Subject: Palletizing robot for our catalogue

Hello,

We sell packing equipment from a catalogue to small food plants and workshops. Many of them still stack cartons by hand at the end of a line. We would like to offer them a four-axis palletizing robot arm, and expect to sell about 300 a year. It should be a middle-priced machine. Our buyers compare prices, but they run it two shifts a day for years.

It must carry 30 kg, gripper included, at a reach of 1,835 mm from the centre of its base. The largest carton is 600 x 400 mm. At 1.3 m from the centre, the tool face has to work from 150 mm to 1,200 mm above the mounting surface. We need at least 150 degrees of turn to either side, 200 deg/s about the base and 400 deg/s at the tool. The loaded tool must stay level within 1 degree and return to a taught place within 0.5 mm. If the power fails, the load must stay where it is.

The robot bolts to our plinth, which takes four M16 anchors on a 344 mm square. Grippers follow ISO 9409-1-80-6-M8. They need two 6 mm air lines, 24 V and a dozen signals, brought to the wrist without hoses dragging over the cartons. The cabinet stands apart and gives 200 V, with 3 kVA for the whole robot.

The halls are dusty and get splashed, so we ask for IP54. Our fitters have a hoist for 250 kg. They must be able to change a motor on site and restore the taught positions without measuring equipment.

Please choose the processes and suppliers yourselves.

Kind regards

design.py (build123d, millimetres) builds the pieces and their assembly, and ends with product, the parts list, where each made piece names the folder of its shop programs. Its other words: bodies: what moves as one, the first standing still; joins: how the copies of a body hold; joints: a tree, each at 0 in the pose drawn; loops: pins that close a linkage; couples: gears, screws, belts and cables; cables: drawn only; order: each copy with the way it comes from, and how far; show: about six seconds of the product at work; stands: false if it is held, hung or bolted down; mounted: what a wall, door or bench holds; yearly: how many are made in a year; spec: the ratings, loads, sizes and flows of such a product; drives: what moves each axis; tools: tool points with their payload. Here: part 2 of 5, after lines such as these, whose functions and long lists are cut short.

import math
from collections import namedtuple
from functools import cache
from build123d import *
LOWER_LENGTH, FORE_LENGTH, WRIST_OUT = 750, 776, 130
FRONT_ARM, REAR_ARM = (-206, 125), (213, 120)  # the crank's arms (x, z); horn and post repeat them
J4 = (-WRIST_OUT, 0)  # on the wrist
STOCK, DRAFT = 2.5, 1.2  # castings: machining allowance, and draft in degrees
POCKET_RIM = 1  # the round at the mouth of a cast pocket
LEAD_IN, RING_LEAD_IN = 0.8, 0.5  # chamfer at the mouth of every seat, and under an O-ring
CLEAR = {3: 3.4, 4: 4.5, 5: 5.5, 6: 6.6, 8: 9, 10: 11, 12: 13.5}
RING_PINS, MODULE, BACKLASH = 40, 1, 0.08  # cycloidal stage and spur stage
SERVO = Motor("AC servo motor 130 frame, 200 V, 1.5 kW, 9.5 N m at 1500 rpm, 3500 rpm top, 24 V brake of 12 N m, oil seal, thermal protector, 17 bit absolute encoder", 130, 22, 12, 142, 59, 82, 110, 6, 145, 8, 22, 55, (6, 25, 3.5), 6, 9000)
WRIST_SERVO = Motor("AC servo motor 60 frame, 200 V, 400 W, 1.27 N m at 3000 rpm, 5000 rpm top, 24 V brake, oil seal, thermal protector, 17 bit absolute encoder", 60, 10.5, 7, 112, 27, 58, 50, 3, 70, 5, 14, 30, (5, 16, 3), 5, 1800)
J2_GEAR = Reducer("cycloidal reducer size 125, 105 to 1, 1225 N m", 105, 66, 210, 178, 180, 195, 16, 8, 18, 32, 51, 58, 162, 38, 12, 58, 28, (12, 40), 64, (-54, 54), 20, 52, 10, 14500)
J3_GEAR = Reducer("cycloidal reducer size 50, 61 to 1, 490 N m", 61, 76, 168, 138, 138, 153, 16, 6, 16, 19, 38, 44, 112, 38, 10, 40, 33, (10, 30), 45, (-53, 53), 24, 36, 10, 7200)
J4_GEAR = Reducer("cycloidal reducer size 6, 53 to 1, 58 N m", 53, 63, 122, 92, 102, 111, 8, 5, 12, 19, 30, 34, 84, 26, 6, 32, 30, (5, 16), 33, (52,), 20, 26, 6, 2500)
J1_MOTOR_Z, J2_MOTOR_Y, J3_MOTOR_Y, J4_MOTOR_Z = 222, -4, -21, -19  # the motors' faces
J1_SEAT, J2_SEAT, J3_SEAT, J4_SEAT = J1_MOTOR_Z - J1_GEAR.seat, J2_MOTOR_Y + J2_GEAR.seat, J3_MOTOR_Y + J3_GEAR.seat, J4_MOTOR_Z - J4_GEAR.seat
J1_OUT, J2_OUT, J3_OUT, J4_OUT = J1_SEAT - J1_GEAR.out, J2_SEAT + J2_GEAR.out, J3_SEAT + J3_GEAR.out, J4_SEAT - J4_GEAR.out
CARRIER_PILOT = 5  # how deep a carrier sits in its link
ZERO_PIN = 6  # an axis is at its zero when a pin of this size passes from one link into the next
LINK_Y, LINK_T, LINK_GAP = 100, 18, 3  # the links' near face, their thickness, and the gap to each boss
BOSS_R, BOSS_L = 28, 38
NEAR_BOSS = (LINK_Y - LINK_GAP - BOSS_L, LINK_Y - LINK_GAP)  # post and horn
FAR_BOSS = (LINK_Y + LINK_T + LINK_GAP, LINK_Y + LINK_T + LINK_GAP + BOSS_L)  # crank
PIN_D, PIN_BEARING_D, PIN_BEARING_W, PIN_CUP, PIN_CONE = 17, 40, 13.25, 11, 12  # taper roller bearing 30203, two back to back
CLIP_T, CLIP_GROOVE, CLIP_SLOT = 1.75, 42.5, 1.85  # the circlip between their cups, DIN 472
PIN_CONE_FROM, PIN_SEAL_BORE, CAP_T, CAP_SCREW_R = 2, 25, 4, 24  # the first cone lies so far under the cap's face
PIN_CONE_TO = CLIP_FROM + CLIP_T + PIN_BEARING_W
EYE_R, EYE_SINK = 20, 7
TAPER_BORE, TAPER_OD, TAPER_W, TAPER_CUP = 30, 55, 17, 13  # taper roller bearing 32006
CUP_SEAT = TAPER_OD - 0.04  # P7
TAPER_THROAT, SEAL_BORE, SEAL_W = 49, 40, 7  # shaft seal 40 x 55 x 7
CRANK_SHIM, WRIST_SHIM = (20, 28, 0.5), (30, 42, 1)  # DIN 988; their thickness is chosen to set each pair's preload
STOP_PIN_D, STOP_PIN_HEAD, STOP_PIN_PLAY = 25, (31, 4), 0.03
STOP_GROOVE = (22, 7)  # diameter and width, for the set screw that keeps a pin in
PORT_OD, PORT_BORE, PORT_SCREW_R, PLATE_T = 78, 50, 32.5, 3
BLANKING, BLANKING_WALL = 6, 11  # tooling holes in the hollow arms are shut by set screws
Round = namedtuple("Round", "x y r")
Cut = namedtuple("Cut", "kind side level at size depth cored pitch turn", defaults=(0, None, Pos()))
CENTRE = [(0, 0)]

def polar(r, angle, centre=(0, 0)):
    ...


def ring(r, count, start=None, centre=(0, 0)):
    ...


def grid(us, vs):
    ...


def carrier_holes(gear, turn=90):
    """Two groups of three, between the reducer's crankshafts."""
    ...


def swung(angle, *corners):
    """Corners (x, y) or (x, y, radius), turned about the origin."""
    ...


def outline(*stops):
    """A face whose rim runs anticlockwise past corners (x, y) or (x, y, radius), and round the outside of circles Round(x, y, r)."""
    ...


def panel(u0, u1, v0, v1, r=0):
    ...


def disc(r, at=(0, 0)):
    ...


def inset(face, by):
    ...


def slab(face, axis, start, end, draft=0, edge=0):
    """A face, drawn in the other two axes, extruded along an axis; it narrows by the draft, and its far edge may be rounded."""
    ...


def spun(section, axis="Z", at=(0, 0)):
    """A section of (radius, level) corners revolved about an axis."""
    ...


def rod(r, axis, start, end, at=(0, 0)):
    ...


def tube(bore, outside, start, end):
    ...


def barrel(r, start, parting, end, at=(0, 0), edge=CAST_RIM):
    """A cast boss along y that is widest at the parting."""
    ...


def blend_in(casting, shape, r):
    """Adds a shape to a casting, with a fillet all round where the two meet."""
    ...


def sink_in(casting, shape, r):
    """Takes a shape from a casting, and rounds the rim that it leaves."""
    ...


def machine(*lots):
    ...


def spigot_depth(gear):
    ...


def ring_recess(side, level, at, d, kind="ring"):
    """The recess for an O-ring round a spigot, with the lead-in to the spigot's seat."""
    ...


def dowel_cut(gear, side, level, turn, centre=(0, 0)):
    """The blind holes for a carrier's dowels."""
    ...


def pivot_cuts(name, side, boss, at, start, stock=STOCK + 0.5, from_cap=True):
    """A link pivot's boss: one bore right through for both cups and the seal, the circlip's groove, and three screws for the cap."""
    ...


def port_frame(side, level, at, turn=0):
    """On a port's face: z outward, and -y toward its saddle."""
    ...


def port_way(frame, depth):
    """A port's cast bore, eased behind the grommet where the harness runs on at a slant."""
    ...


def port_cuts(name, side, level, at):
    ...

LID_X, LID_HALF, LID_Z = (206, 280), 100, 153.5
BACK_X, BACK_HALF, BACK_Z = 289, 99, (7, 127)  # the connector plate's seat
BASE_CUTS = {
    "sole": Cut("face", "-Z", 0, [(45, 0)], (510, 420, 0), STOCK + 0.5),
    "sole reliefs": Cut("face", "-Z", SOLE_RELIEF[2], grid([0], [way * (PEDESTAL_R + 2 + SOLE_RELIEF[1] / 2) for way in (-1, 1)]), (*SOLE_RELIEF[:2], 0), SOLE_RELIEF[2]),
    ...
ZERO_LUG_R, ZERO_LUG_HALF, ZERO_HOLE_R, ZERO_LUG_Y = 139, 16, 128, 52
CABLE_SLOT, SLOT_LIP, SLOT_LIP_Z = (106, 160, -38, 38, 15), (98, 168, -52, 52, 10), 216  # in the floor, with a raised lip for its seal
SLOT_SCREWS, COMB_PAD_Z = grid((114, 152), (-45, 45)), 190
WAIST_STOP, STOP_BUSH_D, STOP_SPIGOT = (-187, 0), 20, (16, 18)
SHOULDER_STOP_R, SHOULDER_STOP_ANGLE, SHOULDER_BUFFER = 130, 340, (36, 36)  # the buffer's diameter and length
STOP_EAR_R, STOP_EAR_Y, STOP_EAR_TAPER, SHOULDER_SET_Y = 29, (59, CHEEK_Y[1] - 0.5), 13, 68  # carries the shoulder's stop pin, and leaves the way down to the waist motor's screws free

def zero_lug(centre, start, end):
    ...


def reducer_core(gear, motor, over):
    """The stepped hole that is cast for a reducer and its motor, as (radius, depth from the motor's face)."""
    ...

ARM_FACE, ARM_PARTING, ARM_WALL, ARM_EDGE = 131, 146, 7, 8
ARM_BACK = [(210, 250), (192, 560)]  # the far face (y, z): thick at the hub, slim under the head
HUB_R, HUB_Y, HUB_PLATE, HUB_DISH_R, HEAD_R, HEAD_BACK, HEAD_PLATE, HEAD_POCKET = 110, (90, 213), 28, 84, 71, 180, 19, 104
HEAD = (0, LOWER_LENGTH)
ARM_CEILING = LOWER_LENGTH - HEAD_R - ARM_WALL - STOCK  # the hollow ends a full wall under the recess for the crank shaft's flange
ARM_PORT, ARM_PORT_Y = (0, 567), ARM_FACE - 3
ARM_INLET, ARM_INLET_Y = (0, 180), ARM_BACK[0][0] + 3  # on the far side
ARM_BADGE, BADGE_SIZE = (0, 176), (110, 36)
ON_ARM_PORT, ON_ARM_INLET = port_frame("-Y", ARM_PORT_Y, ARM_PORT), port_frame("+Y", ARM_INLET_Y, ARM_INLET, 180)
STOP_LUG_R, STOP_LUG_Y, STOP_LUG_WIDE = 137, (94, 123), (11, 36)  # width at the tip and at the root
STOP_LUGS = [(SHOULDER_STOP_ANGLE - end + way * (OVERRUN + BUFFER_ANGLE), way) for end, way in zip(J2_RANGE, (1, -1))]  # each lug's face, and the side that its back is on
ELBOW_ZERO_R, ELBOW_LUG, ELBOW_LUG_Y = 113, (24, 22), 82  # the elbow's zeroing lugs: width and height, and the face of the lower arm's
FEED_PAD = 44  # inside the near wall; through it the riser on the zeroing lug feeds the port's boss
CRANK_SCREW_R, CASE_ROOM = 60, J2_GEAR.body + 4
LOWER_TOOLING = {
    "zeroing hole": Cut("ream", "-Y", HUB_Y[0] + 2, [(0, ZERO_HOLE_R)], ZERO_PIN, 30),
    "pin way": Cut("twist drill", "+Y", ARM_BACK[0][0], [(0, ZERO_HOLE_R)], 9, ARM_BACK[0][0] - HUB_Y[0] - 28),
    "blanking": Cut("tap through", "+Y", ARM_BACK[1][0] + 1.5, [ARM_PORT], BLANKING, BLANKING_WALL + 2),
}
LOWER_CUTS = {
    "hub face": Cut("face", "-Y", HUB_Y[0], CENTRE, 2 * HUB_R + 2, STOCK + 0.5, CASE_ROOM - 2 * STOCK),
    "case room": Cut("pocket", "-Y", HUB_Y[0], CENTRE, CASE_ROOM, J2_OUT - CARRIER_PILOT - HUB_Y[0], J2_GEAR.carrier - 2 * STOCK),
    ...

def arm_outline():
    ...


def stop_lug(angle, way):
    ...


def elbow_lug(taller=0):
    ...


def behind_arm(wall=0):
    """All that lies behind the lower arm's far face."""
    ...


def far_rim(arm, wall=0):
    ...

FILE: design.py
@cache
def lower_arm_room():
    """The way for the harness, open to both ports and to the pocket in the head."""
    with BuildPart() as room:
        add(slab(inset(arm_outline(), ARM_WALL + 0.5), "Y", HUB_Y[1], ARM_FACE + ARM_WALL, edge=6))
        add(behind_arm(ARM_WALL), mode=Mode.SUBTRACT)
        fillet(far_rim(room, ARM_WALL), 4)
        add(slab(panel(-150, 150, HUB_R - 5, ARM_CEILING), "Y", 0, 300), mode=Mode.INTERSECT)
        add(rod(PORT_OD / 2 + 2, "Y", ARM_FACE, ARM_PORT_Y + 15, ARM_PORT), mode=Mode.SUBTRACT)
        add(slab(panel(-FEED_PAD / 2, FEED_PAD / 2, ARM_PORT[1], LOWER_LENGTH - ELBOW_ZERO_R + ELBOW_LUG[1] / 2, 6), "Y", ARM_FACE, ARM_PORT_Y + 17), mode=Mode.SUBTRACT)
        add(rod(PORT_OD / 2 + 2, "Y", ARM_INLET_Y - 15, ARM_INLET_Y, ARM_INLET), mode=Mode.SUBTRACT)
        add(slab(outline((-12, 0), (12, 0), Round(0, ZERO_HOLE_R, 10)), "Y", 0, 300), mode=Mode.SUBTRACT)
        add(rod(1.5 * BLANKING, "Y", ARM_BACK[1][0] + 1 - BLANKING_WALL, 300, ARM_PORT), mode=Mode.SUBTRACT)
        add([port_way(frame, 20) for frame in (ON_ARM_PORT, ON_ARM_INLET)])
        add(slab(panel(-16, 16, ARM_CEILING - 8, LOWER_LENGTH - 30), "Y", ARM_FACE + ARM_WALL + 2, HEAD_BACK - 22))
        add(slab(disc(HEAD_POCKET / 2, HEAD), "Y", HEAD_BACK + 30, J3_OUT + HEAD_PLATE + STOCK, edge=1))
    return room.part


@cache
def cast_lower_arm():
    with BuildPart() as back:
        add(slab(arm_outline(), "Y", ARM_PARTING, HUB_Y[1] + 5, DRAFT))
        add(behind_arm(), mode=Mode.SUBTRACT)
        fillet(far_rim(back), ARM_EDGE)
    with BuildPart() as blend:
        add(spun([(HUB_R - 5, ARM_FACE - 12), (HUB_R - 0.6, ARM_FACE - 12), (HUB_R - 0.2, ARM_FACE - 0.2, 9), (HUB_R + 11, ARM_FACE + 0.3), (HUB_R - 5, ARM_FACE + 2)], "Y"))
        add(slab(inset(arm_outline(), ARM_EDGE - 1), "Y", ARM_FACE + 3, ARM_FACE - 13, 12), mode=Mode.INTERSECT)
    with BuildPart() as arm:
        add(slab(arm_outline(), "Y", ARM_PARTING, ARM_FACE, DRAFT, ARM_EDGE))
        add(back.part)
        add(spun([(0, J2_OUT - STOCK), (J2_GEAR.carrier / 2 - STOCK, J2_OUT - STOCK), (J2_GEAR.carrier / 2 - STOCK + 0.2, J2_OUT - CARRIER_PILOT - STOCK),
                  (CASE_ROOM / 2 - STOCK - 0.5, J2_OUT - CARRIER_PILOT - STOCK), (CASE_ROOM / 2 - STOCK, HUB_Y[0] - STOCK), (HUB_R - 0.4, HUB_Y[0] - STOCK), (HUB_R + 0.6, ARM_PARTING),
                  (HUB_R - 12, ARM_PARTING), (HUB_R - 14, HUB_Y[1], 2), (0, HUB_Y[1])], "Y"))
        add(blend.part)
        add(slab(disc(HUB_DISH_R), "Y", HUB_Y[1] + 0.5, J2_OUT + HUB_PLATE + STOCK, 4, 8), mode=Mode.SUBTRACT)
        fillet(arm.faces().filter_by(Plane.XZ).sort_by(Axis.Y)[-1].inner_wires().edges(), POCKET_RIM)
        blend_in(arm, barrel(HEAD_R, J3_OUT - CARRIER_PILOT - STOCK, ARM_PARTING, HEAD_BACK + STOCK, HEAD), 4)
        add(zero_lug((0, 0), ARM_FACE + 2, HUB_Y[0] + 2))
        add([slab(stop_lug(*lug), "Y", *STOP_LUG_Y[::-1], edge=1.5) for lug in STOP_LUGS])
        add(slab(Pos(*HEAD) * elbow_lug(), "Y", ARM_FACE + 2, ELBOW_LUG_Y, DRAFT, 1.5))
        add(slab(disc(PORT_OD / 2 + 3, ARM_PORT), "Y", ARM_FACE + 1, ARM_PORT_Y - STOCK, 10))
        blend_in(arm, slab(disc(PORT_OD / 2 + 3, ARM_INLET), "Y", ARM_BACK[0][0] - 2, ARM_INLET_Y + STOCK, 10), 3)
        half, high = BADGE_SIZE[0] / 2, BADGE_SIZE[1] / 2
        badge = outline((-half, 0, 2), (high - half, -high, 2), (half - high, -high, 2), (half, 0, 2), (half - high, high, 2), (high - half, high, 2))
        add(slab(Pos(*ARM_BADGE) * badge, "Y", ARM_FACE - 0.5, ARM_FACE + 2.5, 20), mode=Mode.SUBTRACT)
        add(lower_arm_room(), mode=Mode.SUBTRACT)
    return arm.part


@cache
def make_lower_arm():
    with BuildPart() as arm:
        add(cast_lower_arm())
        machine(LOWER_TOOLING, LOWER_CUTS)
    return arm.part


# ---------------------------------------------------------------- forearm, about the elbow
ROOT_R, ROOT_Y, RECESS_R, RECESS_Y, FORE_WALL, FORE_EDGE = 102, (-54, 79), 94, -13, 5.5, 5
TIP, TIP_R, TIP_Y, BEAM_Y = (-FORE_LENGTH, 0), 36, (-31, 55), (-31, 40)
FORE_OUTLINE = [Round(0, 0, ROOT_R), (-476, 72, 3000), (-741, 44, 60), Round(*TIP, TIP_R - 2), (-560, -13, 1500), (-230, -17, 500)]
ROOT_BEVEL = [(0, ROOT_Y[0], 80), (82, -19, 40), (130, -19, 0)]  # the rim round the motor falls away to the rear (x, y, blend)
TAPER_FROM = (-210, -150)  # where the near and the far face start to close in
FORE_PORT, FORE_PORT_Y = (-136, -2), -56
SERVICE_AT, SERVICE_Y, SERVICE_TILT, SERVICE_SIZE = (-659, 12), -40, 5.5, (106, 57)
SERVICE_SCREWS = grid((-37, 47), (-23, 23))
TOP_PADS, TOP_PAD_Y = [(-232, 90), (-500, 73)], 17  # for the user's hose clips (x, z)
WRIST_CUPS = (TIP_Y[0] + 27 + WRIST_SHIM[2], TIP_Y[1] - 27)  # the backs of the two cups
J3_PLUG_Y = 22  # under the root
ON_FORE_PORT = port_frame("-Y", FORE_PORT_Y, FORE_PORT)
FORE_LUG_Y, ROOT_BLANKING = (56, ROOT_Y[1] - 1), (-140, 12)
# The elbow's stop pin stands on the far side. It meets the crank's front arm with the forearm 23.5 degrees up, 8 short of the top link's dead centre;
# the crank's tail with the forearm 93 degrees down; and the lower arm's flank when the two arms close to 55 degrees
ELBOW_STOP_R, ELBOW_STOP_ANGLE, ELBOW_BUFFER = 125, 190, (40, 100)
ELBOW_STOP = polar(ELBOW_STOP_R, ELBOW_STOP_ANGLE)
STOP_BOSS_R, STOP_BOSS_Y, STOP_BOSS_SEAT, ELBOW_SET_Y = 27, (48, 125), 56, 88
# An M12 eyebolt (340 kg) in the root's rim hangs the robot plumb, with the shoulder at -6 and the elbow at -30
EYE_TURN, EYE_Y, EYE_FLAT = Rot(0, 25, 0) * Rot(-DRAFT, 0, 0), 18, ROOT_R - 1.5  # its flat leans with the draft


def on_service(a, b):
    x, z, _ = Vector(a, b).rotate(Axis.Z, SERVICE_TILT)
    return SERVICE_AT[0] + x, SERVICE_AT[1] + z


FORE_TOOLING = {"root blanking": Cut("tap through", "+Y", 78, [ROOT_BLANKING], BLANKING, BLANKING_WALL + 2), "tip blanking": Cut("tap through", "+Y", 48, [SERVICE_AT], BLANKING, BLANKING_WALL + 2)}
FORE_CUTS = {
    "root face": Cut("face", "+Y", ROOT_Y[1], CENTRE, 2 * ROOT_R - 10, STOCK + 0.5, J3_GEAR.od - 4),
    "J3 flange room": Cut("pocket", "+Y", ROOT_Y[1], CENTRE, J3_GEAR.od + 2, ROOT_Y[1] - J3_SEAT, J3_GEAR.spigot - 2 * STOCK),
    "edge of the J3 flange room": Cut("chamfer", "+Y", ROOT_Y[1], CENTRE, J3_GEAR.od + 2, LEAD_IN),
    "J3 spigot seat": Cut("seat", "+Y", J3_SEAT, CENTRE, J3_GEAR.spigot, spigot_depth(J3_GEAR), SERVO.pilot - 2 * STOCK),
    "J3 pilot": Cut("seat", "+Y", J3_SEAT - spigot_depth(J3_GEAR), CENTRE, SERVO.pilot, J3_GEAR.seat - spigot_depth(J3_GEAR), SERVO.pilot - 2 * STOCK),
    "J3 case ring": ring_recess("+Y", J3_SEAT, (0, 0), J3_GEAR.spigot),
    "J3 case screws": Cut("tap", "+Y", J3_SEAT, ring(J3_GEAR.pcd / 2, J3_GEAR.count), 6, 16),
    "zeroing hole": Cut("ream", "+Y", FORE_LUG_Y[1], [(0, -ELBOW_ZERO_R)], ZERO_PIN, FORE_LUG_Y[1] - FORE_LUG_Y[0] + 1),
    "stop face": Cut("face", "+Y", STOP_BOSS_Y[1], [ELBOW_STOP], 2 * STOP_BOSS_R + 4, STOCK + 0.5),
    "stop seat": Cut("seat", "+Y", STOP_BOSS_Y[1], [ELBOW_STOP], STOP_PIN_D, STOP_BOSS_SEAT),
    "tip far face": Cut("face", "+Y", TIP_Y[1], [TIP], 2 * TIP_R + 4, STOCK + 0.5, TAPER_THROAT - 2 * STOCK),
    "far cup seat": Cut("seat", "+Y", TIP_Y[1], [TIP], CUP_SEAT, TIP_Y[1] - WRIST_CUPS[1], TAPER_THROAT - 2 * STOCK),
    "tip throat": Cut("pocket", "+Y", WRIST_CUPS[1], [TIP], TAPER_THROAT, WRIST_CUPS[1] - WRIST_CUPS[0] + 0.5, TAPER_THROAT - 2 * STOCK),
    "J3 motor face": Cut("face", "-Y", J3_MOTOR_Y, CENTRE, 178, STOCK + 0.5, SERVO.pilot - 2 * STOCK),
    "J3 motor ring": ring_recess("-Y", J3_MOTOR_Y, (0, 0), SERVO.pilot),
    "J3 motor screws": Cut("tap", "-Y", J3_MOTOR_Y, ring(SERVO.pcd / 2, 4), 8, 20),
    **port_cuts("port", "-Y", FORE_PORT_Y, FORE_PORT),
    "service face": Cut("face", "-Y", SERVICE_Y, [SERVICE_AT], (SERVICE_SIZE[0] + 10, SERVICE_SIZE[1] + 10, SERVICE_TILT), STOCK + 0.5),
    "service screws": Cut("tap", "-Y", SERVICE_Y, [on_service(*at) for at in SERVICE_SCREWS], 4, 9),
    "tip near face": Cut("face", "-Y", TIP_Y[0], [TIP], 2 * TIP_R + 8, STOCK + 1.5, TAPER_THROAT - 2 * STOCK),
    "near cup seat": Cut("seat", "-Y", TIP_Y[0], [TIP], CUP_SEAT, WRIST_CUPS[0] - TIP_Y[0], TAPER_THROAT - 2 * STOCK),
    "J3 grease face": Cut("face", "-Z", 2 - ROOT_R, [(0, J3_PLUG_Y)], 18, 4),
    "J3 grease way": Cut("drill", "-Z", 2 - ROOT_R, [(0, J3_PLUG_Y)], 9, ROOT_R - SERVO.pilot / 2),
    "J3 grease plug": Cut("tap", "-Z", 2 - ROOT_R, [(0, J3_PLUG_Y)], 10, 10, pitch=1),
    "stop set screw": Cut("tap through", "-Z", ELBOW_STOP[1] - STOP_BOSS_R, [(ELBOW_STOP[0], ELBOW_SET_Y)], 6, STOP_BOSS_R - STOP_PIN_D / 2 + 1),
    "eyebolt thread": Cut("tap", "+Z", EYE_FLAT, [(0, EYE_Y)], 12, 22, turn=EYE_TURN),
    **{f"clip hole {k + 1}": Cut("tap", "+Z", z, [(x, TOP_PAD_Y)], 5, 7) for k, (x, z) in enumerate(TOP_PADS)},
}


def fore_plan(wall=0):
    """The forearm seen from above."""
    end = -FORE_LENGTH - 45
    return slab(outline((end, BEAM_Y[0] + wall + 1), (TAPER_FROM[0], ROOT_Y[0] + wall, 2000), *[(x, y + wall, r) for x, y, r in ROOT_BEVEL], (130, ROOT_Y[1] - 1 - wall),
                        (TAPER_FROM[1], ROOT_Y[1] - 1 - wall, 1500), (end, BEAM_Y[1] - wall - 2)), "Z", -130, 130)


def beam_edges(beam, beyond):
    """The rims of the near and the far face."""
    return [e for e in beam.edges() if min(abs(v.Y) for v in e.vertices()) > beyond and not (e.geom_type == GeomType.LINE and abs(e.tangent_at(0.5).Z) > 0.999)]


def service_window():
    with BuildSketch() as window:
        add(panel(-30, 44, -22.5, 22.5, 11))
        add(panel(-50, 0, -14, 14, 13))
    return window.sketch.face()


@cache
def forearm_room():
    """The way for the harness, from the port to the service plate."""
    service = Pos(*SERVICE_AT) * Rot(0, 0, SERVICE_TILT)
    with BuildPart() as room:
        add(slab(inset(outline(*FORE_OUTLINE), FORE_WALL + 0.7), "Y", -90, 90))
        add(fore_plan(FORE_WALL), mode=Mode.INTERSECT)
        fillet(beam_edges(room, 10), FORE_EDGE - 2)
        add(slab(panel(48 - FORE_LENGTH, 0, -130, 130), "Y", -90, 90), mode=Mode.INTERSECT)
        add(rod(ROOT_R - 2, "Y", -90, 90), mode=Mode.SUBTRACT)
        add(rod(PORT_OD / 2 + 1, "Y", FORE_PORT_Y, FORE_PORT_Y + 15, FORE_PORT), mode=Mode.SUBTRACT)
        add(slab(service * panel(-56, 56, -45, 45), "Y", SERVICE_Y, SERVICE_Y + 15), mode=Mode.SUBTRACT)
        add([slab(panel(x - 12, x + 12, z - 15, z), "Y", TOP_PAD_Y - 10, TOP_PAD_Y + 10) for x, z in TOP_PADS], mode=Mode.SUBTRACT)
        add([rod(1.5 * BLANKING, "Y", cut.level - BLANKING_WALL, 90, *cut.at) for cut in FORE_TOOLING.values()], mode=Mode.SUBTRACT)
        add(slab(outline((0, 60), Round(*ELBOW_STOP, STOP_BOSS_R + 4), (-100, -90), (0, -90)), "Y", 90, STOP_BOSS_Y[0], edge=3), mode=Mode.SUBTRACT)
        add(port_way(ON_FORE_PORT, 20))
        add(slab(service * service_window(), "Y", SERVICE_Y - 20, SERVICE_Y + 20))
    return room.part


@cache
def cast_forearm():
    with BuildPart() as arm:
        add([slab(outline(*FORE_OUTLINE), "Y", 0, way * 90, DRAFT) for way in (-1, 1)])
        add(fore_plan(), mode=Mode.INTERSECT)
        fillet(beam_edges(arm, 20), FORE_EDGE)
        add(slab(disc(ROOT_R - 7), "Y", ROOT_Y[1] - 2, ROOT_Y[1] + STOCK, 35))
        sink_in(arm, slab(disc(RECESS_R), "Y", ROOT_Y[0] - 0.5, RECESS_Y, 2, 3), POCKET_RIM)
        blend_in(arm, slab(panel(-69, 69, -69, 69, 26), "Y", RECESS_Y + 1, J3_MOTOR_Y - STOCK, 5), 3)
        blend_in(arm, barrel(TIP_R + 0.6, TIP_Y[0] - STOCK, 0, TIP_Y[1] + STOCK, TIP), 6)
        blend_in(arm, slab(disc(PORT_OD / 2 + 1.5, FORE_PORT), "Y", ROOT_Y[0] + 1, FORE_PORT_Y - STOCK, 5), 3)
        half_l, half_w = SERVICE_SIZE[0] / 2 + 1.5, SERVICE_SIZE[1] / 2 + 1
        blend_in(arm, slab(Pos(*SERVICE_AT) * Rot(0, 0, SERVICE_TILT) * panel(-half_l, half_l, -half_w, half_w, 6), "Y", SERVICE_Y + 12, SERVICE_Y - STOCK, 2), 4)
        add([slab(panel(x - 11, x + 11, z - 8, z + 0.3, 2), "Y", 0, 2 * TOP_PAD_Y, 1) for x, z in TOP_PADS])
        add(slab(disc(STOP_BOSS_R, ELBOW_STOP), "Y", ROOT_Y[1] - 3, STOP_BOSS_Y[1] + STOCK, DRAFT))
        add(slab(elbow_lug(6), "Y", *FORE_LUG_Y, DRAFT, 1.5))
        add(EYE_TURN * slab(panel(-30, 30, -1, ROOT_Y[1]), "Z", EYE_FLAT, ROOT_R + 2), mode=Mode.SUBTRACT)
        add(spun([(r, J3_MOTOR_Y + h) for r, h in reducer_core(J3_GEAR, SERVO, ROOT_Y[1] + STOCK - J3_MOTOR_Y + 1)], "Y"), mode=Mode.SUBTRACT)
        add(rod(TAPER_THROAT / 2 - STOCK, "Y", TIP_Y[0] - 5, TIP_Y[1] + 5, TIP), mode=Mode.SUBTRACT)
        add(forearm_room(), mode=Mode.SUBTRACT)
    return arm.part


@cache
def make_forearm():
    with BuildPart() as arm:
        add(cast_forearm())
        machine(FORE_TOOLING, FORE_CUTS)
    return arm.part


# ---------------------------------------------------------------- bell crank, about the elbow
CRANK_HUB_R, CRANK_HUB_Y, CRANK_T, CRANK_WEB, CRANK_EDGE, CRANK_CAP_SCREW_R = 41, (195, 255), 32, 20, 2.5, 34
CRANK_MID_Y, CRANK_END_Y = CRANK_HUB_Y[0] + 1 + CRANK_T / 2, sum(FAR_BOSS) / 2
CRANK_JOGGLE = (-178, -100, 128, 186)  # x at which the arms swing round the lower arm's head to the links
CRANK_CUPS = (CRANK_HUB_Y[0] + 26, CRANK_HUB_Y[1] - 22)
TAIL_R, TAIL_DOWN = 138, 93  # the tail stops the forearm so many degrees under level
TAIL_ANGLE = ELBOW_STOP_ANGLE + TAIL_DOWN + math.degrees(math.asin(ELBOW_BUFFER[0] / 2 / ELBOW_STOP_R))  # of its face
CRANK_TAIL = swung(TAIL_ANGLE, (48, 0, 12), (TAIL_R, 0, 5), (TAIL_R, 20, 8), (33, 44, 15))
CRANK_OUTLINE = [Round(0, 0, CRANK_HUB_R - 1), *CRANK_TAIL, (126, 55, 250), Round(*REAR_ARM, BOSS_R - 1), (5, 82, 420), Round(*FRONT_ARM, BOSS_R - 1), (-112, 48, 250)]
CRANK_POCKETS = [[(10, 48, 8), (52, 18, 8), (121, 64, 200), (178, 96, 11), (178, 127, 9), (80, 98, 200), (10, 90, 12)],
                 [(-8, 48, 8), (-8, 91, 12), (-80, 101, 200), (-171, 131, 11), (-171, 101, 11), (-106, 56, 200), (-48, 20, 8)]]
CRANK_CUTS = {
    "hub far face": Cut("face", "+Y", CRANK_HUB_Y[1], CENTRE, 2 * CRANK_HUB_R + 4, STOCK + 0.5),
    "far cup seat": Cut("seat", "+Y", CRANK_HUB_Y[1], CENTRE, CUP_SEAT, CRANK_HUB_Y[1] - CRANK_CUPS[1]),
    "hub throat": Cut("pocket", "+Y", CRANK_CUPS[1], CENTRE, TAPER_THROAT, CRANK_CUPS[1] - CRANK_CUPS[0] + 0.5),
    "hub cap screws": Cut("tap", "+Y", CRANK_HUB_Y[1], ring(CRANK_CAP_SCREW_R, 4), 4, 10),
    **pivot_cuts("front", "+Y", FAR_BOSS, FRONT_ARM, 90, 14),
    **pivot_cuts("rear", "+Y", FAR_BOSS, REAR_ARM, 90, 14),
    "hub near face": Cut("face", "-Y", CRANK_HUB_Y[0], CENTRE, 2 * CRANK_HUB_R + 4, STOCK + 0.5),
    "near cup seat": Cut("seat", "-Y", CRANK_HUB_Y[0], CENTRE, CUP_SEAT, CRANK_CUPS[0] - CRANK_HUB_Y[0]),
}


def crank_band(near, far, blend=30):
    """What lies between two offsets from the crank's joggled middle plane, seen from above."""
    def line(off):
        levels = (CRANK_END_Y, CRANK_MID_Y, CRANK_MID_Y, CRANK_END_Y)
        shift = 0.25 * max(off, -CRANK_T)
        return [(-280, CRANK_END_Y + off), *[(x + math.copysign(shift, x), y + off, blend) for x, y in zip(CRANK_JOGGLE, levels)], (280, CRANK_END_Y + off)]
    return slab(outline(*line(near), *line(far)[::-1]), "Z", -180, 190)


def crank_rims(solid):
    """The edges that run round the joggled faces."""
    return [e for e in solid.edges() if FAR_BOSS[0] + 1 < e.center().Y < CRANK_HUB_Y[1] - 1 and abs(e.tangent_at(0.5).Y) < 0.99 and abs(e.tangent_at(0.5).Z) < 0.99999]


def crank_pocket(stops):
    """On the near side only: the joggle twists the arms, and needs their far side solid"""
    halves = slab(outline(*stops), "Y", CRANK_HUB_Y[1], FAR_BOSS[0], DRAFT) - crank_band(CRANK_T / 2 - CRANK_WEB, CRANK_T / 2)
    near = halves.solids().sort_by(Axis.Y)[0]
    return near.fillet(2, crank_rims(near))


@cache
def cast_crank():
    with BuildPart() as crank:
        add(slab(outline(*CRANK_OUTLINE), "Y", FAR_BOSS[0], CRANK_HUB_Y[1], DRAFT))
        add(crank_band(-CRANK_T / 2, CRANK_T / 2), mode=Mode.INTERSECT)
        fillet(crank_rims(crank), CRANK_EDGE)
        add([crank_pocket(stops) for stops in CRANK_POCKETS], mode=Mode.SUBTRACT)
        blend_in(crank, barrel(CRANK_HUB_R + 0.5, CRANK_HUB_Y[0] - STOCK, CRANK_MID_Y, CRANK_HUB_Y[1] + STOCK), 4)
        blend_in(crank, [barrel(BOSS_R + 0.5, FAR_BOSS[0] - STOCK, CRANK_END_Y, FAR_BOSS[1] + STOCK, at) for at in (FRONT_ARM, REAR_ARM)], 4)
    return crank.part


@cache
def make_crank():
    with BuildPart() as crank:
        add(cast_crank())
        machine(CRANK_CUTS)
    return crank.part


# ---------------------------------------------------------------- levelling links, about their crank ends
LINK_MID, LINK_WEB, LINK_FLANGE = LINK_Y + LINK_T / 2, 6, 5.5
TOP_LINK_H, REAR_LINK_W, DOG_LEG, DOG_LEG_RUN = 23, 36, 35, (92, 108)
TOP_LINK_EYES, REAR_LINK_EYES = [(0, 0), (-FORE_LENGTH, 0)], [(0, 0), (0, -LOWER_LENGTH)]
REAR_LINK_PATH = [REAR_LINK_EYES[0], (DOG_LEG, -DOG_LEG_RUN[0]), (DOG_LEG, DOG_LEG_RUN[1] - LOWER_LENGTH), REAR_LINK_EYES[1]]


def from_ends(path, distance):
    """The two places that lie so far in from the ends of a bent line."""
    return [tuple(Vector(*end) + (Vector(*toward) - end).normalized() * distance)[:2] for end, toward in (path[:2], path[:-3:-1])]


def link_tooling(path):
    return {"holes": Cut("drill", "-Y", LINK_MID - LINK_WEB / 2, from_ends(path, EYE_R + 25), 4, LINK_WEB + 1)}  # two holes in the web hold a link on the mill


def link_cuts(eyes):
    return {
        "near faces": Cut("face", "-Y", LINK_Y, eyes, 2 * EYE_R + 4, STOCK + 0.5),
        "near washer seat": Cut("pocket", "-Y", LINK_Y, eyes[:1], 22, EYE_SINK),
        "eyes": Cut("ream", "-Y", LINK_Y, eyes, PIN_D, LINK_T + 0.5),
        "far faces": Cut("face", "+Y", LINK_Y + LINK_T, eyes, 2 * EYE_R + 4, STOCK + 0.5),
        "far washer seat": Cut("pocket", "+Y", LINK_Y + LINK_T, eyes[1:], 22, EYE_SINK),
    }


TOP_LINK_CUTS, REAR_LINK_CUTS = link_cuts(TOP_LINK_EYES), link_cuts(REAR_LINK_EYES)
TOP_LINK_TOOLING, REAR_LINK_TOOLING = link_tooling(TOP_LINK_EYES), link_tooling(REAR_LINK_PATH)


def strip(path, width, blend):
    """A band of even width along a bent line, with round corners."""
    points = [Vector(*p) for p in path]
    ways = [(b - a).normalized() for a, b in zip(points, points[1:])]
    sides = []
    for way in (1, -1):
        side = []
        for k, p in enumerate(points):
            before, after = ways[max(k - 1, 0)], ways[min(k, len(ways) - 1)]
            right = Vector(before.Y + after.Y, -before.X - after.X) / (1 + before.dot(after))
            corner = p + right * way * width / 2
            side.append((corner.X, corner.Y, blend if 0 < k < len(ways) else 4))
        sides += side[::way]
    return outline(*sides)


def cast_link(path, width):
    """An I-section bar between two eyes."""
    clear = from_ends(path, EYE_R + 13)
    with BuildPart() as link:
        for way in (-1, 1):
            face = LINK_MID + way * (LINK_T / 2 - 0.5)
            add(slab(strip(path, width, 25), "Y", LINK_MID, face, 3, 2))
            sink_in(link, slab(strip([clear[0], *path[1:-1], clear[1]], width - 2 * LINK_FLANGE, 25), "Y", face + way * 0.1, LINK_MID + way * LINK_WEB / 2, 8, 1.5), POCKET_RIM)
        add([barrel(EYE_R, LINK_Y - STOCK, LINK_MID, LINK_Y + LINK_T + STOCK, at) for at in (path[0], path[-1])])
    return link.part


@cache
def cast_top_link():
    return cast_link(TOP_LINK_EYES, TOP_LINK_H)


@cache
def cast_rear_link():
    return cast_link(REAR_LINK_PATH, REAR_LINK_W)


@cache
def make_top_link():
    with BuildPart() as link:
        add(cast_top_link())
        machine(TOP_LINK_TOOLING, TOP_LINK_CUTS)
    return link.part


@cache
def make_rear_link():
    with BuildPart() as link:
        add(cast_rear_link())
        machine(REAR_LINK_TOOLING, REAR_LINK_CUTS)
    return link.part


# ---------------------------------------------------------------- wrist housing, about the wrist pivot
WRIST_R, WRIST_TOP, WRIST_PAD = 61, -31, 62
HORN_Y, WRIST_PARTING = (72, 88), 84
FORK_Y, FORK_R, SIDE_CHEEK_T = (TIP_Y[0] - 2, TIP_Y[1] + 2), 36, 12  # the inner faces of both cheeks
TOOL_ZERO_Z = -8  # from the J4 reducer's output face
ZERO_FINGER = [(J4[0] + x, z, r) for x, z, r in ((-16, -58, 8), (-9, J4_OUT + TOOL_ZERO_Z - 9, 7), (9, J4_OUT + TOOL_ZERO_Z - 9, 7), (16, -60, 8))]  # reaches down beside the tool flange
HORN_OUTLINE = [(-174, -56, 12), *ZERO_FINGER, (-32, -65, 10), Round(0, 0, FORK_R - 1), (-82, -12, 25), Round(*FRONT_ARM, BOSS_R - 2), (-179, -34, 30)]
HORN_RIB = [(-189, -38, 2), (-177, -38, 2), (-214, 112, 2), (-226, 108, 2)]  # along the horn's front edge
BRIDGE = [(-88, -74, 4), (-34, -66, 8), (-24, -48, 8), (-24, -33, 2), (-32, -27, 2), (-88, -27, 4)]  # carries the side cheek
BRIDGE_HOLLOW, BRIDGE_CEILING = (-79, -35, -9, 62, 6), -42  # open below
REAR_WALL_X, REAR_WALL_TOP = (-80, -65), 2
SIDE_CHEEK_SCREWS = [(-53, -41), (-33, -41), (-55, -59), (-40, -57)]
SHAFT_SCREW_R, SHAFT_FLANGE_SCREW_R = 10, 26
BRACKET_Y, BRACKET_SCREWS, J4_PLUG = -63, grid([-108], (-43, -65)), (-130, -59)
VALVE_PAD_X, VALVE_HOLES = -194, grid((-14, 14), (-43, -67))
TIE_MOUNT, TIE_MOUNT_H = (-125, -47), 18  # steadies the two leads at the motor's foot
PAD_SIZE, PAD_T, PAD_HOLES = (14, 56), 5, 36  # the rubber pads
WALL_PAD, BRIDGE_PAD, HORN_PAD = (sum(REAR_WALL_X) / 2, 22), (-50, 8), (-138, 16)

WRIST_CUTS = {
    "J4 flange face": Cut("face", "-Z", J4_SEAT, [J4], 2 * WRIST_R + 4, STOCK + 0.5, J4_GEAR.spigot - 2 * STOCK),
    "J4 spigot seat": Cut("seat", "-Z", J4_SEAT, [J4], J4_GEAR.spigot, spigot_depth(J4_GEAR), WRIST_SERVO.pilot - 2 * STOCK),
    "J4 pilot": Cut("seat", "-Z", J4_SEAT + spigot_depth(J4_GEAR), [J4], WRIST_SERVO.pilot, J4_GEAR.seat - spigot_depth(J4_GEAR), WRIST_SERVO.pilot - 2 * STOCK),
    "J4 case ring": ring_recess("-Z", J4_SEAT, J4, J4_GEAR.spigot),
    "J4 case screws": Cut("tap", "-Z", J4_SEAT, ring(J4_GEAR.pcd / 2, J4_GEAR.count, centre=J4), 5, 9.5),
    "J4 motor face": Cut("face", "+Z", J4_MOTOR_Z, [J4], (WRIST_PAD + 6, WRIST_PAD + 6, 0), STOCK + 0.5),
    "J4 motor ring": ring_recess("+Z", J4_MOTOR_Z, J4, WRIST_SERVO.pilot),
    "J4 motor screws": Cut("tap", "+Z", J4_MOTOR_Z, ring(WRIST_SERVO.pcd / 2, 4, centre=J4), 5, 11),
    "wall pad screws": Cut("tap", "+Z", REAR_WALL_TOP, grid([WALL_PAD[0]], (WALL_PAD[1] - PAD_HOLES / 2, WALL_PAD[1] + PAD_HOLES / 2)), 4, 9),
    "tie mount screw": Cut("tap", "+Z", WRIST_TOP, [TIE_MOUNT], 4, 9),
    "bridge pad screws": Cut("tap", "+Z", BRIDGE[-1][1], grid([BRIDGE_PAD[0]], (BRIDGE_PAD[1] - PAD_HOLES / 2, BRIDGE_PAD[1] + PAD_HOLES / 2)), 4, 9),
    **pivot_cuts("horn", "-Y", NEAR_BOSS, FRONT_ARM, 90, from_cap=False),
    "fork face": Cut("face", "-Y", FORK_Y[1], CENTRE, 2 * FORK_R + 3, STOCK + 0.5),
    "side cheek face": Cut("face", "-Y", FORK_Y[0], [(-44, -52)], (52, 60, 0), STOCK + 0.5),
    "side cheek screws": Cut("tap", "-Y", FORK_Y[0], SIDE_CHEEK_SCREWS, 6, 15),
    "bracket face": Cut("face", "-Y", BRACKET_Y, [(-119, -56)], (50, 52, 0), STOCK + 0.5),
    "bracket screws": Cut("tap", "-Y", BRACKET_Y, BRACKET_SCREWS, 4, 8.5),
    "J4 grease way": Cut("drill", "-Y", BRACKET_Y, [J4_PLUG], 9, 19),
    "J4 grease plug": Cut("tap", "-Y", BRACKET_Y, [J4_PLUG], 10, 10, pitch=1),
    "horn pad screws": Cut("tap through", "+Y", HORN_Y[1], grid((HORN_PAD[0] - PAD_HOLES / 2, HORN_PAD[0] + PAD_HOLES / 2), [HORN_PAD[1]]), 4, HORN_Y[1] - HORN_Y[0] + 0.5),
    "shaft flange face": Cut("face", "+Y", HORN_Y[1], CENTRE, 2 * FORK_R + 4, STOCK + 0.5),
    "shaft seat": Cut("seat", "+Y", HORN_Y[1], CENTRE, TAPER_BORE, HORN_Y[1] - FORK_Y[1] + STOCK + 0.5),
    "shaft screws": Cut("tap", "+Y", HORN_Y[1], ring(SHAFT_FLANGE_SCREW_R, 4), 5, 13),
    "zeroing hole": Cut("ream", "+Y", HORN_Y[1], [(J4[0], J4_OUT + TOOL_ZERO_Z)], ZERO_PIN, HORN_Y[1] - HORN_Y[0] + 1),
    "valve holes": Cut("tap", "-X", VALVE_PAD_X, VALVE_HOLES, 4, 6),
}


def bridge_hollow():
    return slab(panel(*BRIDGE_HOLLOW), "Z", J4_SEAT, BRIDGE_CEILING, edge=3) - rod(WRIST_R + 0.3, "Z", J4_SEAT - 1, WRIST_TOP, J4)


@cache
def cast_wrist():
    with BuildPart() as rib:
        add(slab(outline(*HORN_RIB), "Y", 0, WRIST_PARTING))
        add(slab(outline((-5, WRIST_TOP - 3), (NEAR_BOSS[0] + 3, HORN_RIB[2][1] - 8), (NEAR_BOSS[0] + 3, 130), (-5, 130)), "X", -260, -150), mode=Mode.SUBTRACT)
    with BuildPart() as wrist:
        add(spun([(0, J4_SEAT - STOCK), (WRIST_R, J4_SEAT - STOCK), (WRIST_R, WRIST_TOP, 6), (0, WRIST_TOP)], "Z", J4))
        blend_in(wrist, slab(Pos(*J4) * panel(-WRIST_PAD / 2, WRIST_PAD / 2, -WRIST_PAD / 2, WRIST_PAD / 2, 5), "Z", WRIST_TOP - 1, J4_MOTOR_Z + STOCK), 4)
        add(slab(outline(*HORN_OUTLINE), "Y", WRIST_PARTING, HORN_Y[0], DRAFT, 2))
        add(slab(outline(*HORN_OUTLINE), "Y", WRIST_PARTING, HORN_Y[1], 4, 3))
        add(slab(outline((-186, 8, 3), (-70, 8, 3), (-70, HORN_Y[0] + 4, 3), (-176, HORN_Y[0] + 4, 3)), "Z", -52, WRIST_TOP - 2))
        add(rib.part)
        add(slab(outline(*BRIDGE), "Y", HORN_Y[0] + 4, FORK_Y[0] - STOCK))
        add(bridge_hollow(), mode=Mode.SUBTRACT)
        add(slab(outline((FORK_Y[0] + 1, WRIST_TOP), (HORN_Y[0] + 3, WRIST_TOP), (HORN_Y[0] + 3, REAR_WALL_TOP), (-14, REAR_WALL_TOP, 6)), "X", *REAR_WALL_X))
        add(barrel(BOSS_R + 0.5, NEAR_BOSS[0] - STOCK, WRIST_PARTING, NEAR_BOSS[1] + STOCK, FRONT_ARM))
        blend_in(wrist, barrel(FORK_R + 0.5, FORK_Y[1] - STOCK, WRIST_PARTING, HORN_Y[1] + STOCK), 4)
        blend_in(wrist, slab(panel(-140, -103, -76, -36, 6), "Y", -40, BRACKET_Y - STOCK), 4)
        add(slab(panel(-20, 20, -73, -37, 4), "X", -180, VALVE_PAD_X, edge=1.5))
        add(spun([(r, J4_MOTOR_Z - h) for r, h in reducer_core(J4_GEAR, WRIST_SERVO, 0)[:5]] + [(0, J4_SEAT - STOCK)], "Z", J4), mode=Mode.SUBTRACT)
    return wrist.part


@cache
def make_wrist():
    with BuildPart() as wrist:
        add(cast_wrist())
        machine(WRIST_CUTS)
    return wrist.part


# ---------------------------------------------------------------- turned pieces, along z
# outside, inside: (diameter, z at which that step ends), from start up; an inside step of diameter 0 is solid.
Turned = namedtuple("Turned", "start outside inside", defaults=((),))
EDGE_BREAK = 0.5
PIN_END = BOSS_L + LINK_GAP + LINK_T - EYE_SINK - 0.5
LINK_PIN = Turned(PIN_CONE_FROM - 3, [(24, PIN_CONE_FROM), (PIN_D - 0.02, PIN_END)])  # g6; its end screw clamps cones, rings and link against its head
LINK_PIN_CUTS = {"end screw": Cut("tap", "+Z", PIN_END, CENTRE, 10, 20)}
SPACER_L, DISTANCE_L = BOSS_L - PIN_CONE_TO + LINK_GAP, CLIP_T + 2 * (PIN_BEARING_W - PIN_CONE)
PIN_SPACER = Turned(0, [(PIN_SEAL_BORE, SPACER_L)], [(PIN_D, SPACER_L)])  # the seal runs on it
DISTANCE_RING = Turned(0, [(23, DISTANCE_L)], [(PIN_D + 0.1, DISTANCE_L)])  # between the cones; its length is ground to give the pair 0.02 of preload
PIVOT_CAP = Turned(-PIN_CONE_FROM, [(PIN_BEARING_D - 0.1, 0), (2 * BOSS_R, CAP_T)], [(34, 1.5), (0, CAP_T)])
PIVOT_CAP_CUTS = {"screws": Cut("drill", "+Z", CAP_T, ring(CAP_SCREW_R, 3, 90), CLEAR[4], CAP_T + 0.5)}
CRANK_CAP = Turned(-3, [(CUP_SEAT - 0.06, 0), (2 * CRANK_HUB_R - 2, CAP_T), (56, 10)], [(48, 7), (0, 10)])
CRANK_CAP_CUTS = {"screws": Cut("drill", "+Z", CAP_T, ring(CRANK_CAP_SCREW_R, 4), CLEAR[4], CAP_T + 0.5)}
CRANK_FLANGE_T, CRANK_SHAFT_END = 12, CRANK_CUPS[1] + TAPER_W - HEAD_BACK - CRANK_SHIM[2]
CRANK_SHAFT = Turned(-5, [(HEAD_POCKET + 1.84, 0), (136, CRANK_FLANGE_T), (SEAL_BORE, CRANK_CUPS[0] - TAPER_W - HEAD_BACK), (TAPER_BORE - 0.02, CRANK_SHAFT_END)])
CRANK_SHAFT_CUTS = {"end screw": Cut("tap", "+Z", CRANK_SHAFT_END, CENTRE, 10, 22),
                    "screw heads": Cut("pocket", "+Z", CRANK_FLANGE_T, ring(CRANK_SCREW_R, 8), 11, 6.5),
                    "screws": Cut("drill", "+Z", CRANK_FLANGE_T - 6.5, ring(CRANK_SCREW_R, 8), CLEAR[6], CRANK_FLANGE_T - 6)}
CRANK_WASHER_T = 5
CRANK_WASHER = Turned(0, [(38, CRANK_WASHER_T)], [(CLEAR[10], CRANK_WASHER_T)])  # preloads the crank's bearings
CHEEK_SEAT, WRIST_FLANGE_T = 3, 5
WRIST_SHAFT_END = FORK_Y[0] - CHEEK_SEAT - HORN_Y[1]
WRIST_SHAFT = Turned(WRIST_SHAFT_END, [(TAPER_BORE - 0.02, 0), (66, WRIST_FLANGE_T)])
WRIST_SHAFT_CUTS = {"flange screws": Cut("drill", "+Z", WRIST_FLANGE_T, ring(SHAFT_FLANGE_SCREW_R, 4), CLEAR[5], WRIST_FLANGE_T + 0.5),
                    "cheek screws": Cut("tap", "-Z", WRIST_SHAFT_END, ring(SHAFT_SCREW_R, 4, 0), 5, 14)}
SLEEVE_L = FORK_Y[1] - WRIST_CUPS[1] - TAPER_W
SEAL_SLEEVE = Turned(0, [(SEAL_BORE, SLEEVE_L)], [(TAPER_BORE, SLEEVE_L)])
STOP_BUSH_L, STOP_BUSH_SINK = 21, 7
STOP_BUSH = Turned(-STOP_SPIGOT[1], [(STOP_SPIGOT[0] - STOP_PIN_PLAY, 0), (STOP_BUSH_D, STOP_BUSH_L)], [(CLEAR[6], STOP_BUSH_L - STOP_BUSH_SINK), (11, STOP_BUSH_L)])  # the waist's hard stop
# Stop pins, from the face of their seat: the blank, and the middle of the groove
StopPin = namedtuple("StopPin", "blank groove_at")
SHOULDER_PIN, ELBOW_PIN = (StopPin(Turned(-seat, [(STOP_PIN_D - STOP_PIN_PLAY, buffer[1]), (STOP_PIN_HEAD[0], buffer[1] + STOP_PIN_HEAD[1])]), groove_at) for seat, buffer, groove_at in (
    (STOP_EAR_Y[1] - STOP_EAR_Y[0], SHOULDER_BUFFER, SHOULDER_SET_Y - STOP_EAR_Y[1]), (STOP_BOSS_SEAT - 1, ELBOW_BUFFER, ELBOW_SET_Y - STOP_BOSS_Y[1])))
TOOL_FACE, TOOL_RIM, TOOL_SINK, TOOL_PLUG_Z = -22, 3, 8, -8  # from the J4 reducer's output face
TOOL_OUTSIDE = (100 - 0.03, 9)  # h8; diameter and length of the rim's tool end, short of the grease screw and the zeroing hole
TOOL_FLANGE = Turned(TOOL_FACE, [(TOOL_OUTSIDE[0], TOOL_FACE + TOOL_OUTSIDE[1]), (J4_GEAR.body, TOOL_RIM)], [(50, TOOL_FACE + 6), (0, TOOL_PLUG_Z - 4), (20, 0), (J4_GEAR.carrier, TOOL_RIM)])
TOOL_FLANGE_CUTS = {  # ISO 9409-1-80-6-M8
    "screw heads": Cut("pocket", "-Z", TOOL_FACE, carrier_holes(J4_GEAR, 0), 11, TOOL_SINK),
    "screws": Cut("drill", "-Z", TOOL_FACE + TOOL_SINK, carrier_holes(J4_GEAR, 0), CLEAR[6], -TOOL_FACE - TOOL_SINK + 0.5),
    "tool screws": Cut("tap", "-Z", TOOL_FACE, ring(40, 6, 15), 8, 13),
    "tool dowel": Cut("ream", "-Z", TOOL_FACE, [polar(40, 105)], 8, 8),
    "grease way": Cut("drill", "-Y", -J4_GEAR.body / 2, [(0, TOOL_PLUG_Z)], 5, J4_GEAR.body / 2 - 6),
    "grease screw": Cut("tap", "-Y", -J4_GEAR.body / 2, [(0, TOOL_PLUG_Z)], 6, 10),
    "carrier dowel": dowel_cut(J4_GEAR, "+Z", 0, 180),
    "zeroing hole": Cut("ream", "+Y", J4_GEAR.body / 2, [(0, TOOL_ZERO_Z)], ZERO_PIN, 9),
}


def contour(start, steps, inside=False):
    """The corners (radius, z) of a run of steps, with every edge that stands out broken, and a taper up to a press seat."""
    sign, corners = (-1 if inside else 1), []
    for k, (d, end) in enumerate(steps):
        for z, way, other in ((start, 1, steps[k - 1][0] if k else None), (end, -1, steps[k + 1][0] if k + 1 < len(steps) else None)):
            broken = d > 12 * inside and (other is None or other and sign * (d - other) > 2)
            edge = [(d / 2 - sign * EDGE_BREAK, z), (d / 2, z + way * EDGE_BREAK)][::way] if broken else [(d / 2, z)]
            corners += [(d / 2, z + way)] if other and 0 < other - d < 0.2 else edge
        start = end
    return corners


def turned(shape, cuts=None):
    end = shape.outside[-1][1]
    with BuildPart() as piece:
        add(spun([(0, shape.start), *contour(shape.start, shape.outside), (0, end)]))
        run, start = [], shape.start
        bore = contour(shape.start, shape.inside, True)
        for r, z in bore + [(0, end)]:
            if r:
                run.append((r, z))
            elif run:
                add(spun([(0, run[0][1]), *run, (0, run[-1][1])]), mode=Mode.SUBTRACT)
                run = []
        machine(cuts)
    return piece.part


@cache
def make_link_pin():
    return turned(LINK_PIN, LINK_PIN_CUTS)


@cache
def make_pin_spacer():
    return turned(PIN_SPACER)


@cache
def make_distance_ring():
    return turned(DISTANCE_RING)


@cache
def make_pivot_cap():
    return turned(PIVOT_CAP, PIVOT_CAP_CUTS)


def make_crank_cap():
    return turned(CRANK_CAP, CRANK_CAP_CUTS)


def make_crank_shaft():
    return turned(CRANK_SHAFT, CRANK_SHAFT_CUTS)


def make_crank_washer():
    return turned(CRANK_WASHER)


def make_wrist_shaft():
    return turned(WRIST_SHAFT, WRIST_SHAFT_CUTS)


@cache
def make_seal_sleeve():
    return turned(SEAL_SLEEVE)


def make_stop_bush():
    return turned(STOP_BUSH)


def make_stop_pin(sizes):
    with BuildPart() as pin:
        add(turned(sizes.blank))
        add(tube(STOP_GROOVE[0], STOP_PIN_D + 1, sizes.groove_at - STOP_GROOVE[1] / 2, sizes.groove_at + STOP_GROOVE[1] / 2), mode=Mode.SUBTRACT)
    return pin.part


def make_buffer(size):
    """A length of polyurethane tube, 95 Shore A"""
    return plate(with_holes(disc(size[0] / 2), (STOP_PIN_D, CENTRE)), size[1])


def make_tool_flange():
    return turned(TOOL_FLANGE, TOOL_FLANGE_CUTS)


# ---------------------------------------------------------------- input pinions, from the motor's face
HOB_ROOM, PRESSURE_ANGLE = 16, 20
Pinion = namedtuple("Pinion", "blank teeth teeth_from relief keyway")


def shaft_shoulder(motor):
    return motor.pilot_h + 3


def key_middle(motor):
    return shaft_shoulder(motor) + 2 + motor.key[1] / 2


def pinion_sizes(motor, gear):
    """A sleeve on the motor's shaft, a shank, a neck for the hob, and the teeth."""
    end, tip = gear.seat + gear.out - 2.5, MODULE * (gear.pinion + 2)
    teeth_from, (key_w, key_l, key_depth) = end - gear.gear_w - 1.5, motor.key
    keyway_r, keyway_end = motor.shaft / 2 + key_w - key_depth + 0.3, key_middle(motor) + key_l / 2 + 0.5
    blank = Turned(shaft_shoulder(motor), [(gear.bore - 2, motor.shaft_l + 8), (tip, end)], [(motor.shaft, motor.shaft_l + 3), (CLEAR[motor.end_screw], end)])
    return Pinion(blank, gear.pinion, teeth_from, (2 * keyway_r + 0.6, keyway_end, keyway_end + 4), (key_w, keyway_r))


def gear_outline(teeth):
    """Involute teeth, the first on +x."""
    pitch_r = MODULE * teeth / 2
    base_r, tip_r, root_r = pitch_r * math.cos(math.radians(PRESSURE_ANGLE)), pitch_r + MODULE, pitch_r - 1.25 * MODULE
    involute = lambda r: math.degrees(math.tan(a := math.acos(min(base_r / r, 1))) - a)
    half = lambda r: 90 / teeth - math.degrees(BACKLASH / 2 / pitch_r) + involute(pitch_r) - involute(r)
    low, edges = max(base_r, root_r), []
    for k in range(teeth):
        at = lambda r, way, n=k: polar(r, 360 * n / teeth + way * half(r))
        flanks = [[at(r, way) for r in (low, pitch_r, tip_r)] for way in (-1, 1)]
        edges += [Edge.make_three_point_arc(*flanks[0]), Edge.make_line(flanks[0][2], flanks[1][2]), Edge.make_three_point_arc(*flanks[1][::-1])]
        gap = [flanks[1][0], *([at(root_r, 1), at(root_r, -1, k + 1)] if low > root_r else []), at(low, -1, k + 1)]
        edges += [Edge.make_line(a, b) for a, b in zip(gap, gap[1:])]
    return Face(Wire(edges))


@cache
def make_pinion(motor, gear):
    sizes = pinion_sizes(motor, gear)
    tip, end = sizes.blank.outside[-1]
    (key_w, keyway_r), (relief_d, relief_from, relief_to) = sizes.keyway, sizes.relief
    with BuildPart() as pinion:
        add(turned(sizes.blank))
        add(tube(tip - 5 * MODULE, tip + 2, sizes.teeth_from - HOB_ROOM, sizes.teeth_from), mode=Mode.SUBTRACT)
        add(slab(disc(tip) - gear_outline(sizes.teeth), "Z", sizes.teeth_from - 1, end + 1), mode=Mode.SUBTRACT)
        add(rod(relief_d / 2, "Z", relief_from, relief_to), mode=Mode.SUBTRACT)
        add(slab(panel(0, keyway_r, -key_w / 2, key_w / 2), "Z", 0, relief_from + 1), mode=Mode.SUBTRACT)
    return pinion.part


# ---------------------------------------------------------------- plates, flat on z = 0
GASKET_T, GASKET_GAP, LID_T = 3, 2, 4  # foam gaskets as cut, and as squeezed down to the spacers round their screws
SPACER_OD = {4: 7, 5: 8}
Socket = namedtuple("Socket", "label barrel height square holes screw grams")  # MIL-DTL-5015, with crimp contacts that snap into the insert
POWER_SOCKET = Socket("circular flange socket size 40, insert 40-10, with gasket, 29 poles, 500 V, 4 x 80 A, 9 x 46 A and 16 x 13 A", 63.5, 21, 70, 55.6, 4, 260)
SIGNAL_SOCKET = Socket("circular flange socket size 28, insert 28-21, with gasket, 37 poles, 250 V, 13 A", 44.45, 21, 51, 39.7, 3, 110)
TOOL_SOCKET = Socket("circular flange socket size 20, insert 20-29, with gasket, 17 poles, 250 V, 13 A", 31.75, 10, 38, 29.4, 3, 45)
BACK_SOCKETS, BACK_AIR, BACK_EARTH = ((-44, 65), (22, 56)), grid([68], (46, 80)), (22, 96)  # (y, z)
SERVICE_AIR, SERVICE_GLAND, SERVICE_CLAMP = grid([33], (-11.5, 11.5)), (-35, 0), -60
UNION_THREAD, GLAND_THREAD, CLAMP_HOLES, SADDLE_HOLES = 14, 20, 32, 46
PORT_BEND_AT, PORT_BEND_R, PORT_RISER, PORT_NECK, PORT_TAB, PORT_BAR = 36, 3, 14, 36, 32, (62, 18)  # the tab rises square, and then leans out along the conduit
BRACKET_CLAMP = (-71, -58)
HARNESS_D, CONDUIT_D, CHAIN_D, POWER_D, SIGNAL_D, LEAD_D, AIR_D, CLAMP_BITE = 23, 28, 40, 10, 6, 7, 6, 0.5
GROMMET_D, GROMMET_T, GROMMET_WAY, SLIT = PORT_BORE + 1, 8, (26, 35), 0.5  # as cut; each hole is slit to the edge, so that the foam goes on over a finished harness
J3_LEADS = [((17, 9), SIGNAL_D), ((19, -3), POWER_D)]  # beside the conduit, in the bore of the forearm's port
COMB_T, COMB_H, COMB_L, COMB_ARCH = 12, 40, 48, (26, 31.5, 9.5)  # the arch's width, height and corners
WELL_SEAL_T, WELL_SEAL_GAP = 6, 4  # as cut, and as squeezed
# Where the leads pass the well's seal: the arm harness at a slant, then encoder and power of J1 and of J2
WELL_HARNESS, WELL_LEADS = (126, 11), [((148, 16), SIGNAL_D), ((151, 0), POWER_D), ((139, -26), SIGNAL_D), ((149, -17), POWER_D)]
SIDE_CHEEK_OUTLINE = [(-63, -69, 7), (-33, -66, 10), (-19, -40, 20), Round(0, 0, FORK_R), (-36, -28, 14), (-63, -28, 5)]


def square_holes(centre, across):
    return ring(across / math.sqrt(2), 4, centre=centre)


def with_holes(face, *groups):
    """A plate's outline less its holes, given as (diameter, places)."""
    with BuildSketch() as sketch:
        add(face)
        for d, spots in groups:
            with Locations(*spots):
                Circle(d / 2, mode=Mode.SUBTRACT)
    return sketch.sketch.face()


def plate(face, thickness, cuts=None):
    with BuildPart() as piece:
        extrude(face, thickness, dir=(0, 0, 1))
        machine(cuts)
    return piece.part


def lid_outline(holes=CLEAR[4]):
    return with_holes(panel(*LID_X, -LID_HALF, LID_HALF, 6), (holes, BASE_CUTS["lid screws"].at))


def lid_gasket_outline():
    return (lid_outline(SPACER_OD[4]) - panel(LID_X[0] + 12, LID_X[1] - 12, 14 - LID_HALF, LID_HALF - 14, 8)).face()


def back_rim(holes=CLEAR[5]):
    return with_holes(panel(-BACK_HALF, BACK_HALF, *BACK_Z, 6), (holes, BASE_CUTS["back screws"].at))


def back_outline():
    sockets = list(zip((POWER_SOCKET, SIGNAL_SOCKET), BACK_SOCKETS))
    return with_holes(back_rim(), *[(s.barrel + 1, [at]) for s, at in sockets], *[(CLEAR[s.screw], square_holes(at, s.holes)) for s, at in sockets], (UNION_THREAD + 0.5, BACK_AIR), (CLEAR[6], [BACK_EARTH]))


def back_gasket_outline():
    return (back_rim(SPACER_OD[5]) - panel(15 - BACK_HALF, BACK_HALF - 15, BACK_Z[0] + 15, BACK_Z[1] - 19, 10)).face()


def service_rim(tongue):
    half_l, half_w = SERVICE_SIZE[0] / 2, SERVICE_SIZE[1] / 2
    front = [(-44, half_w, 6), (-50, 21, 3), (SERVICE_CLAMP - 6, 21, 4), (SERVICE_CLAMP - 6, -21, 4), (-50, -21, 3), (-44, -half_w, 6)] if tongue else [(-half_l - 2, half_w, 6), (-half_l - 2, -half_w, 6)]
    return with_holes(outline((half_l, -half_w, 4), (half_l, half_w, 4), *front), (CLEAR[4] if tongue else SPACER_OD[4], SERVICE_SCREWS))


def service_outline():
    return with_holes(service_rim(True), (TOOL_SOCKET.barrel + 1, CENTRE), (CLEAR[3], square_holes((0, 0), TOOL_SOCKET.holes)), (UNION_THREAD + 0.5, SERVICE_AIR), (GLAND_THREAD + 0.5, [SERVICE_GLAND]),
                      (CLEAR[4], grid([SERVICE_CLAMP], (-CLAMP_HOLES / 2, CLAMP_HOLES / 2))))


def service_gasket_outline():
    return (service_rim(False) - service_window()).face()


def bracket_outline():
    (x, z), (foot, _) = BRACKET_CLAMP, BRACKET_SCREWS[0]
    rim = outline((foot - 10, -74, 6), (foot + 8, -74, 5), (foot + 12, z - 11, 3), (x - 6, z - 11, 2), (x - 6, z - 22, 4), (x + 6, z - 22, 4), (x + 6, z + 22, 4), (x - 6, z + 22, 4),
                  (x - 6, z + 13, 2), (foot + 12, z + 13, 3), (foot + 8, -35, 5), (foot - 10, -35, 6))
    return with_holes(rim, (CLEAR[4], BRACKET_SCREWS + grid([x], (z - CLAMP_HOLES / 2, z + CLAMP_HOLES / 2))))


def pad_outline():
    return with_holes(panel(-PAD_SIZE[0] / 2, PAD_SIZE[0] / 2, -PAD_SIZE[1] / 2, PAD_SIZE[1] / 2, 2), (CLEAR[4], grid([0], (-PAD_HOLES / 2, PAD_HOLES / 2))))


def slit_foam(face, harness, size, leads):
    """A seal less a long hole for the harness and a round one for each lead, all tight, and each slit outward."""
    with BuildSketch() as sketch:
        add(face)
        with Locations(harness):
            SlotOverall(size[1], size[0], rotation=90, mode=Mode.SUBTRACT)
            Rectangle(60, SLIT, align=(Align.MAX, Align.CENTER), mode=Mode.SUBTRACT)
        for spot, d in leads:
            with Locations(spot):
                Circle(d / 2 - 1, mode=Mode.SUBTRACT)
                Rectangle(60, SLIT, align=(Align.MIN, Align.CENTER), mode=Mode.SUBTRACT)
    return sketch.sketch.face()


def grommet_outline(leads=()):
    return slit_foam(disc(GROMMET_D / 2), (0, 1), GROMMET_WAY, leads)


def well_seal_outline():
    return slit_foam(with_holes(panel(*SLOT_LIP), (SPACER_OD[4], SLOT_SCREWS)), WELL_HARNESS, (HARNESS_D - 1, HARNESS_D + 6), WELL_LEADS)


def well_frame_outline():
    return (with_holes(panel(*SLOT_LIP), (CLEAR[4], SLOT_SCREWS)) - panel(*CABLE_SLOT)).face()
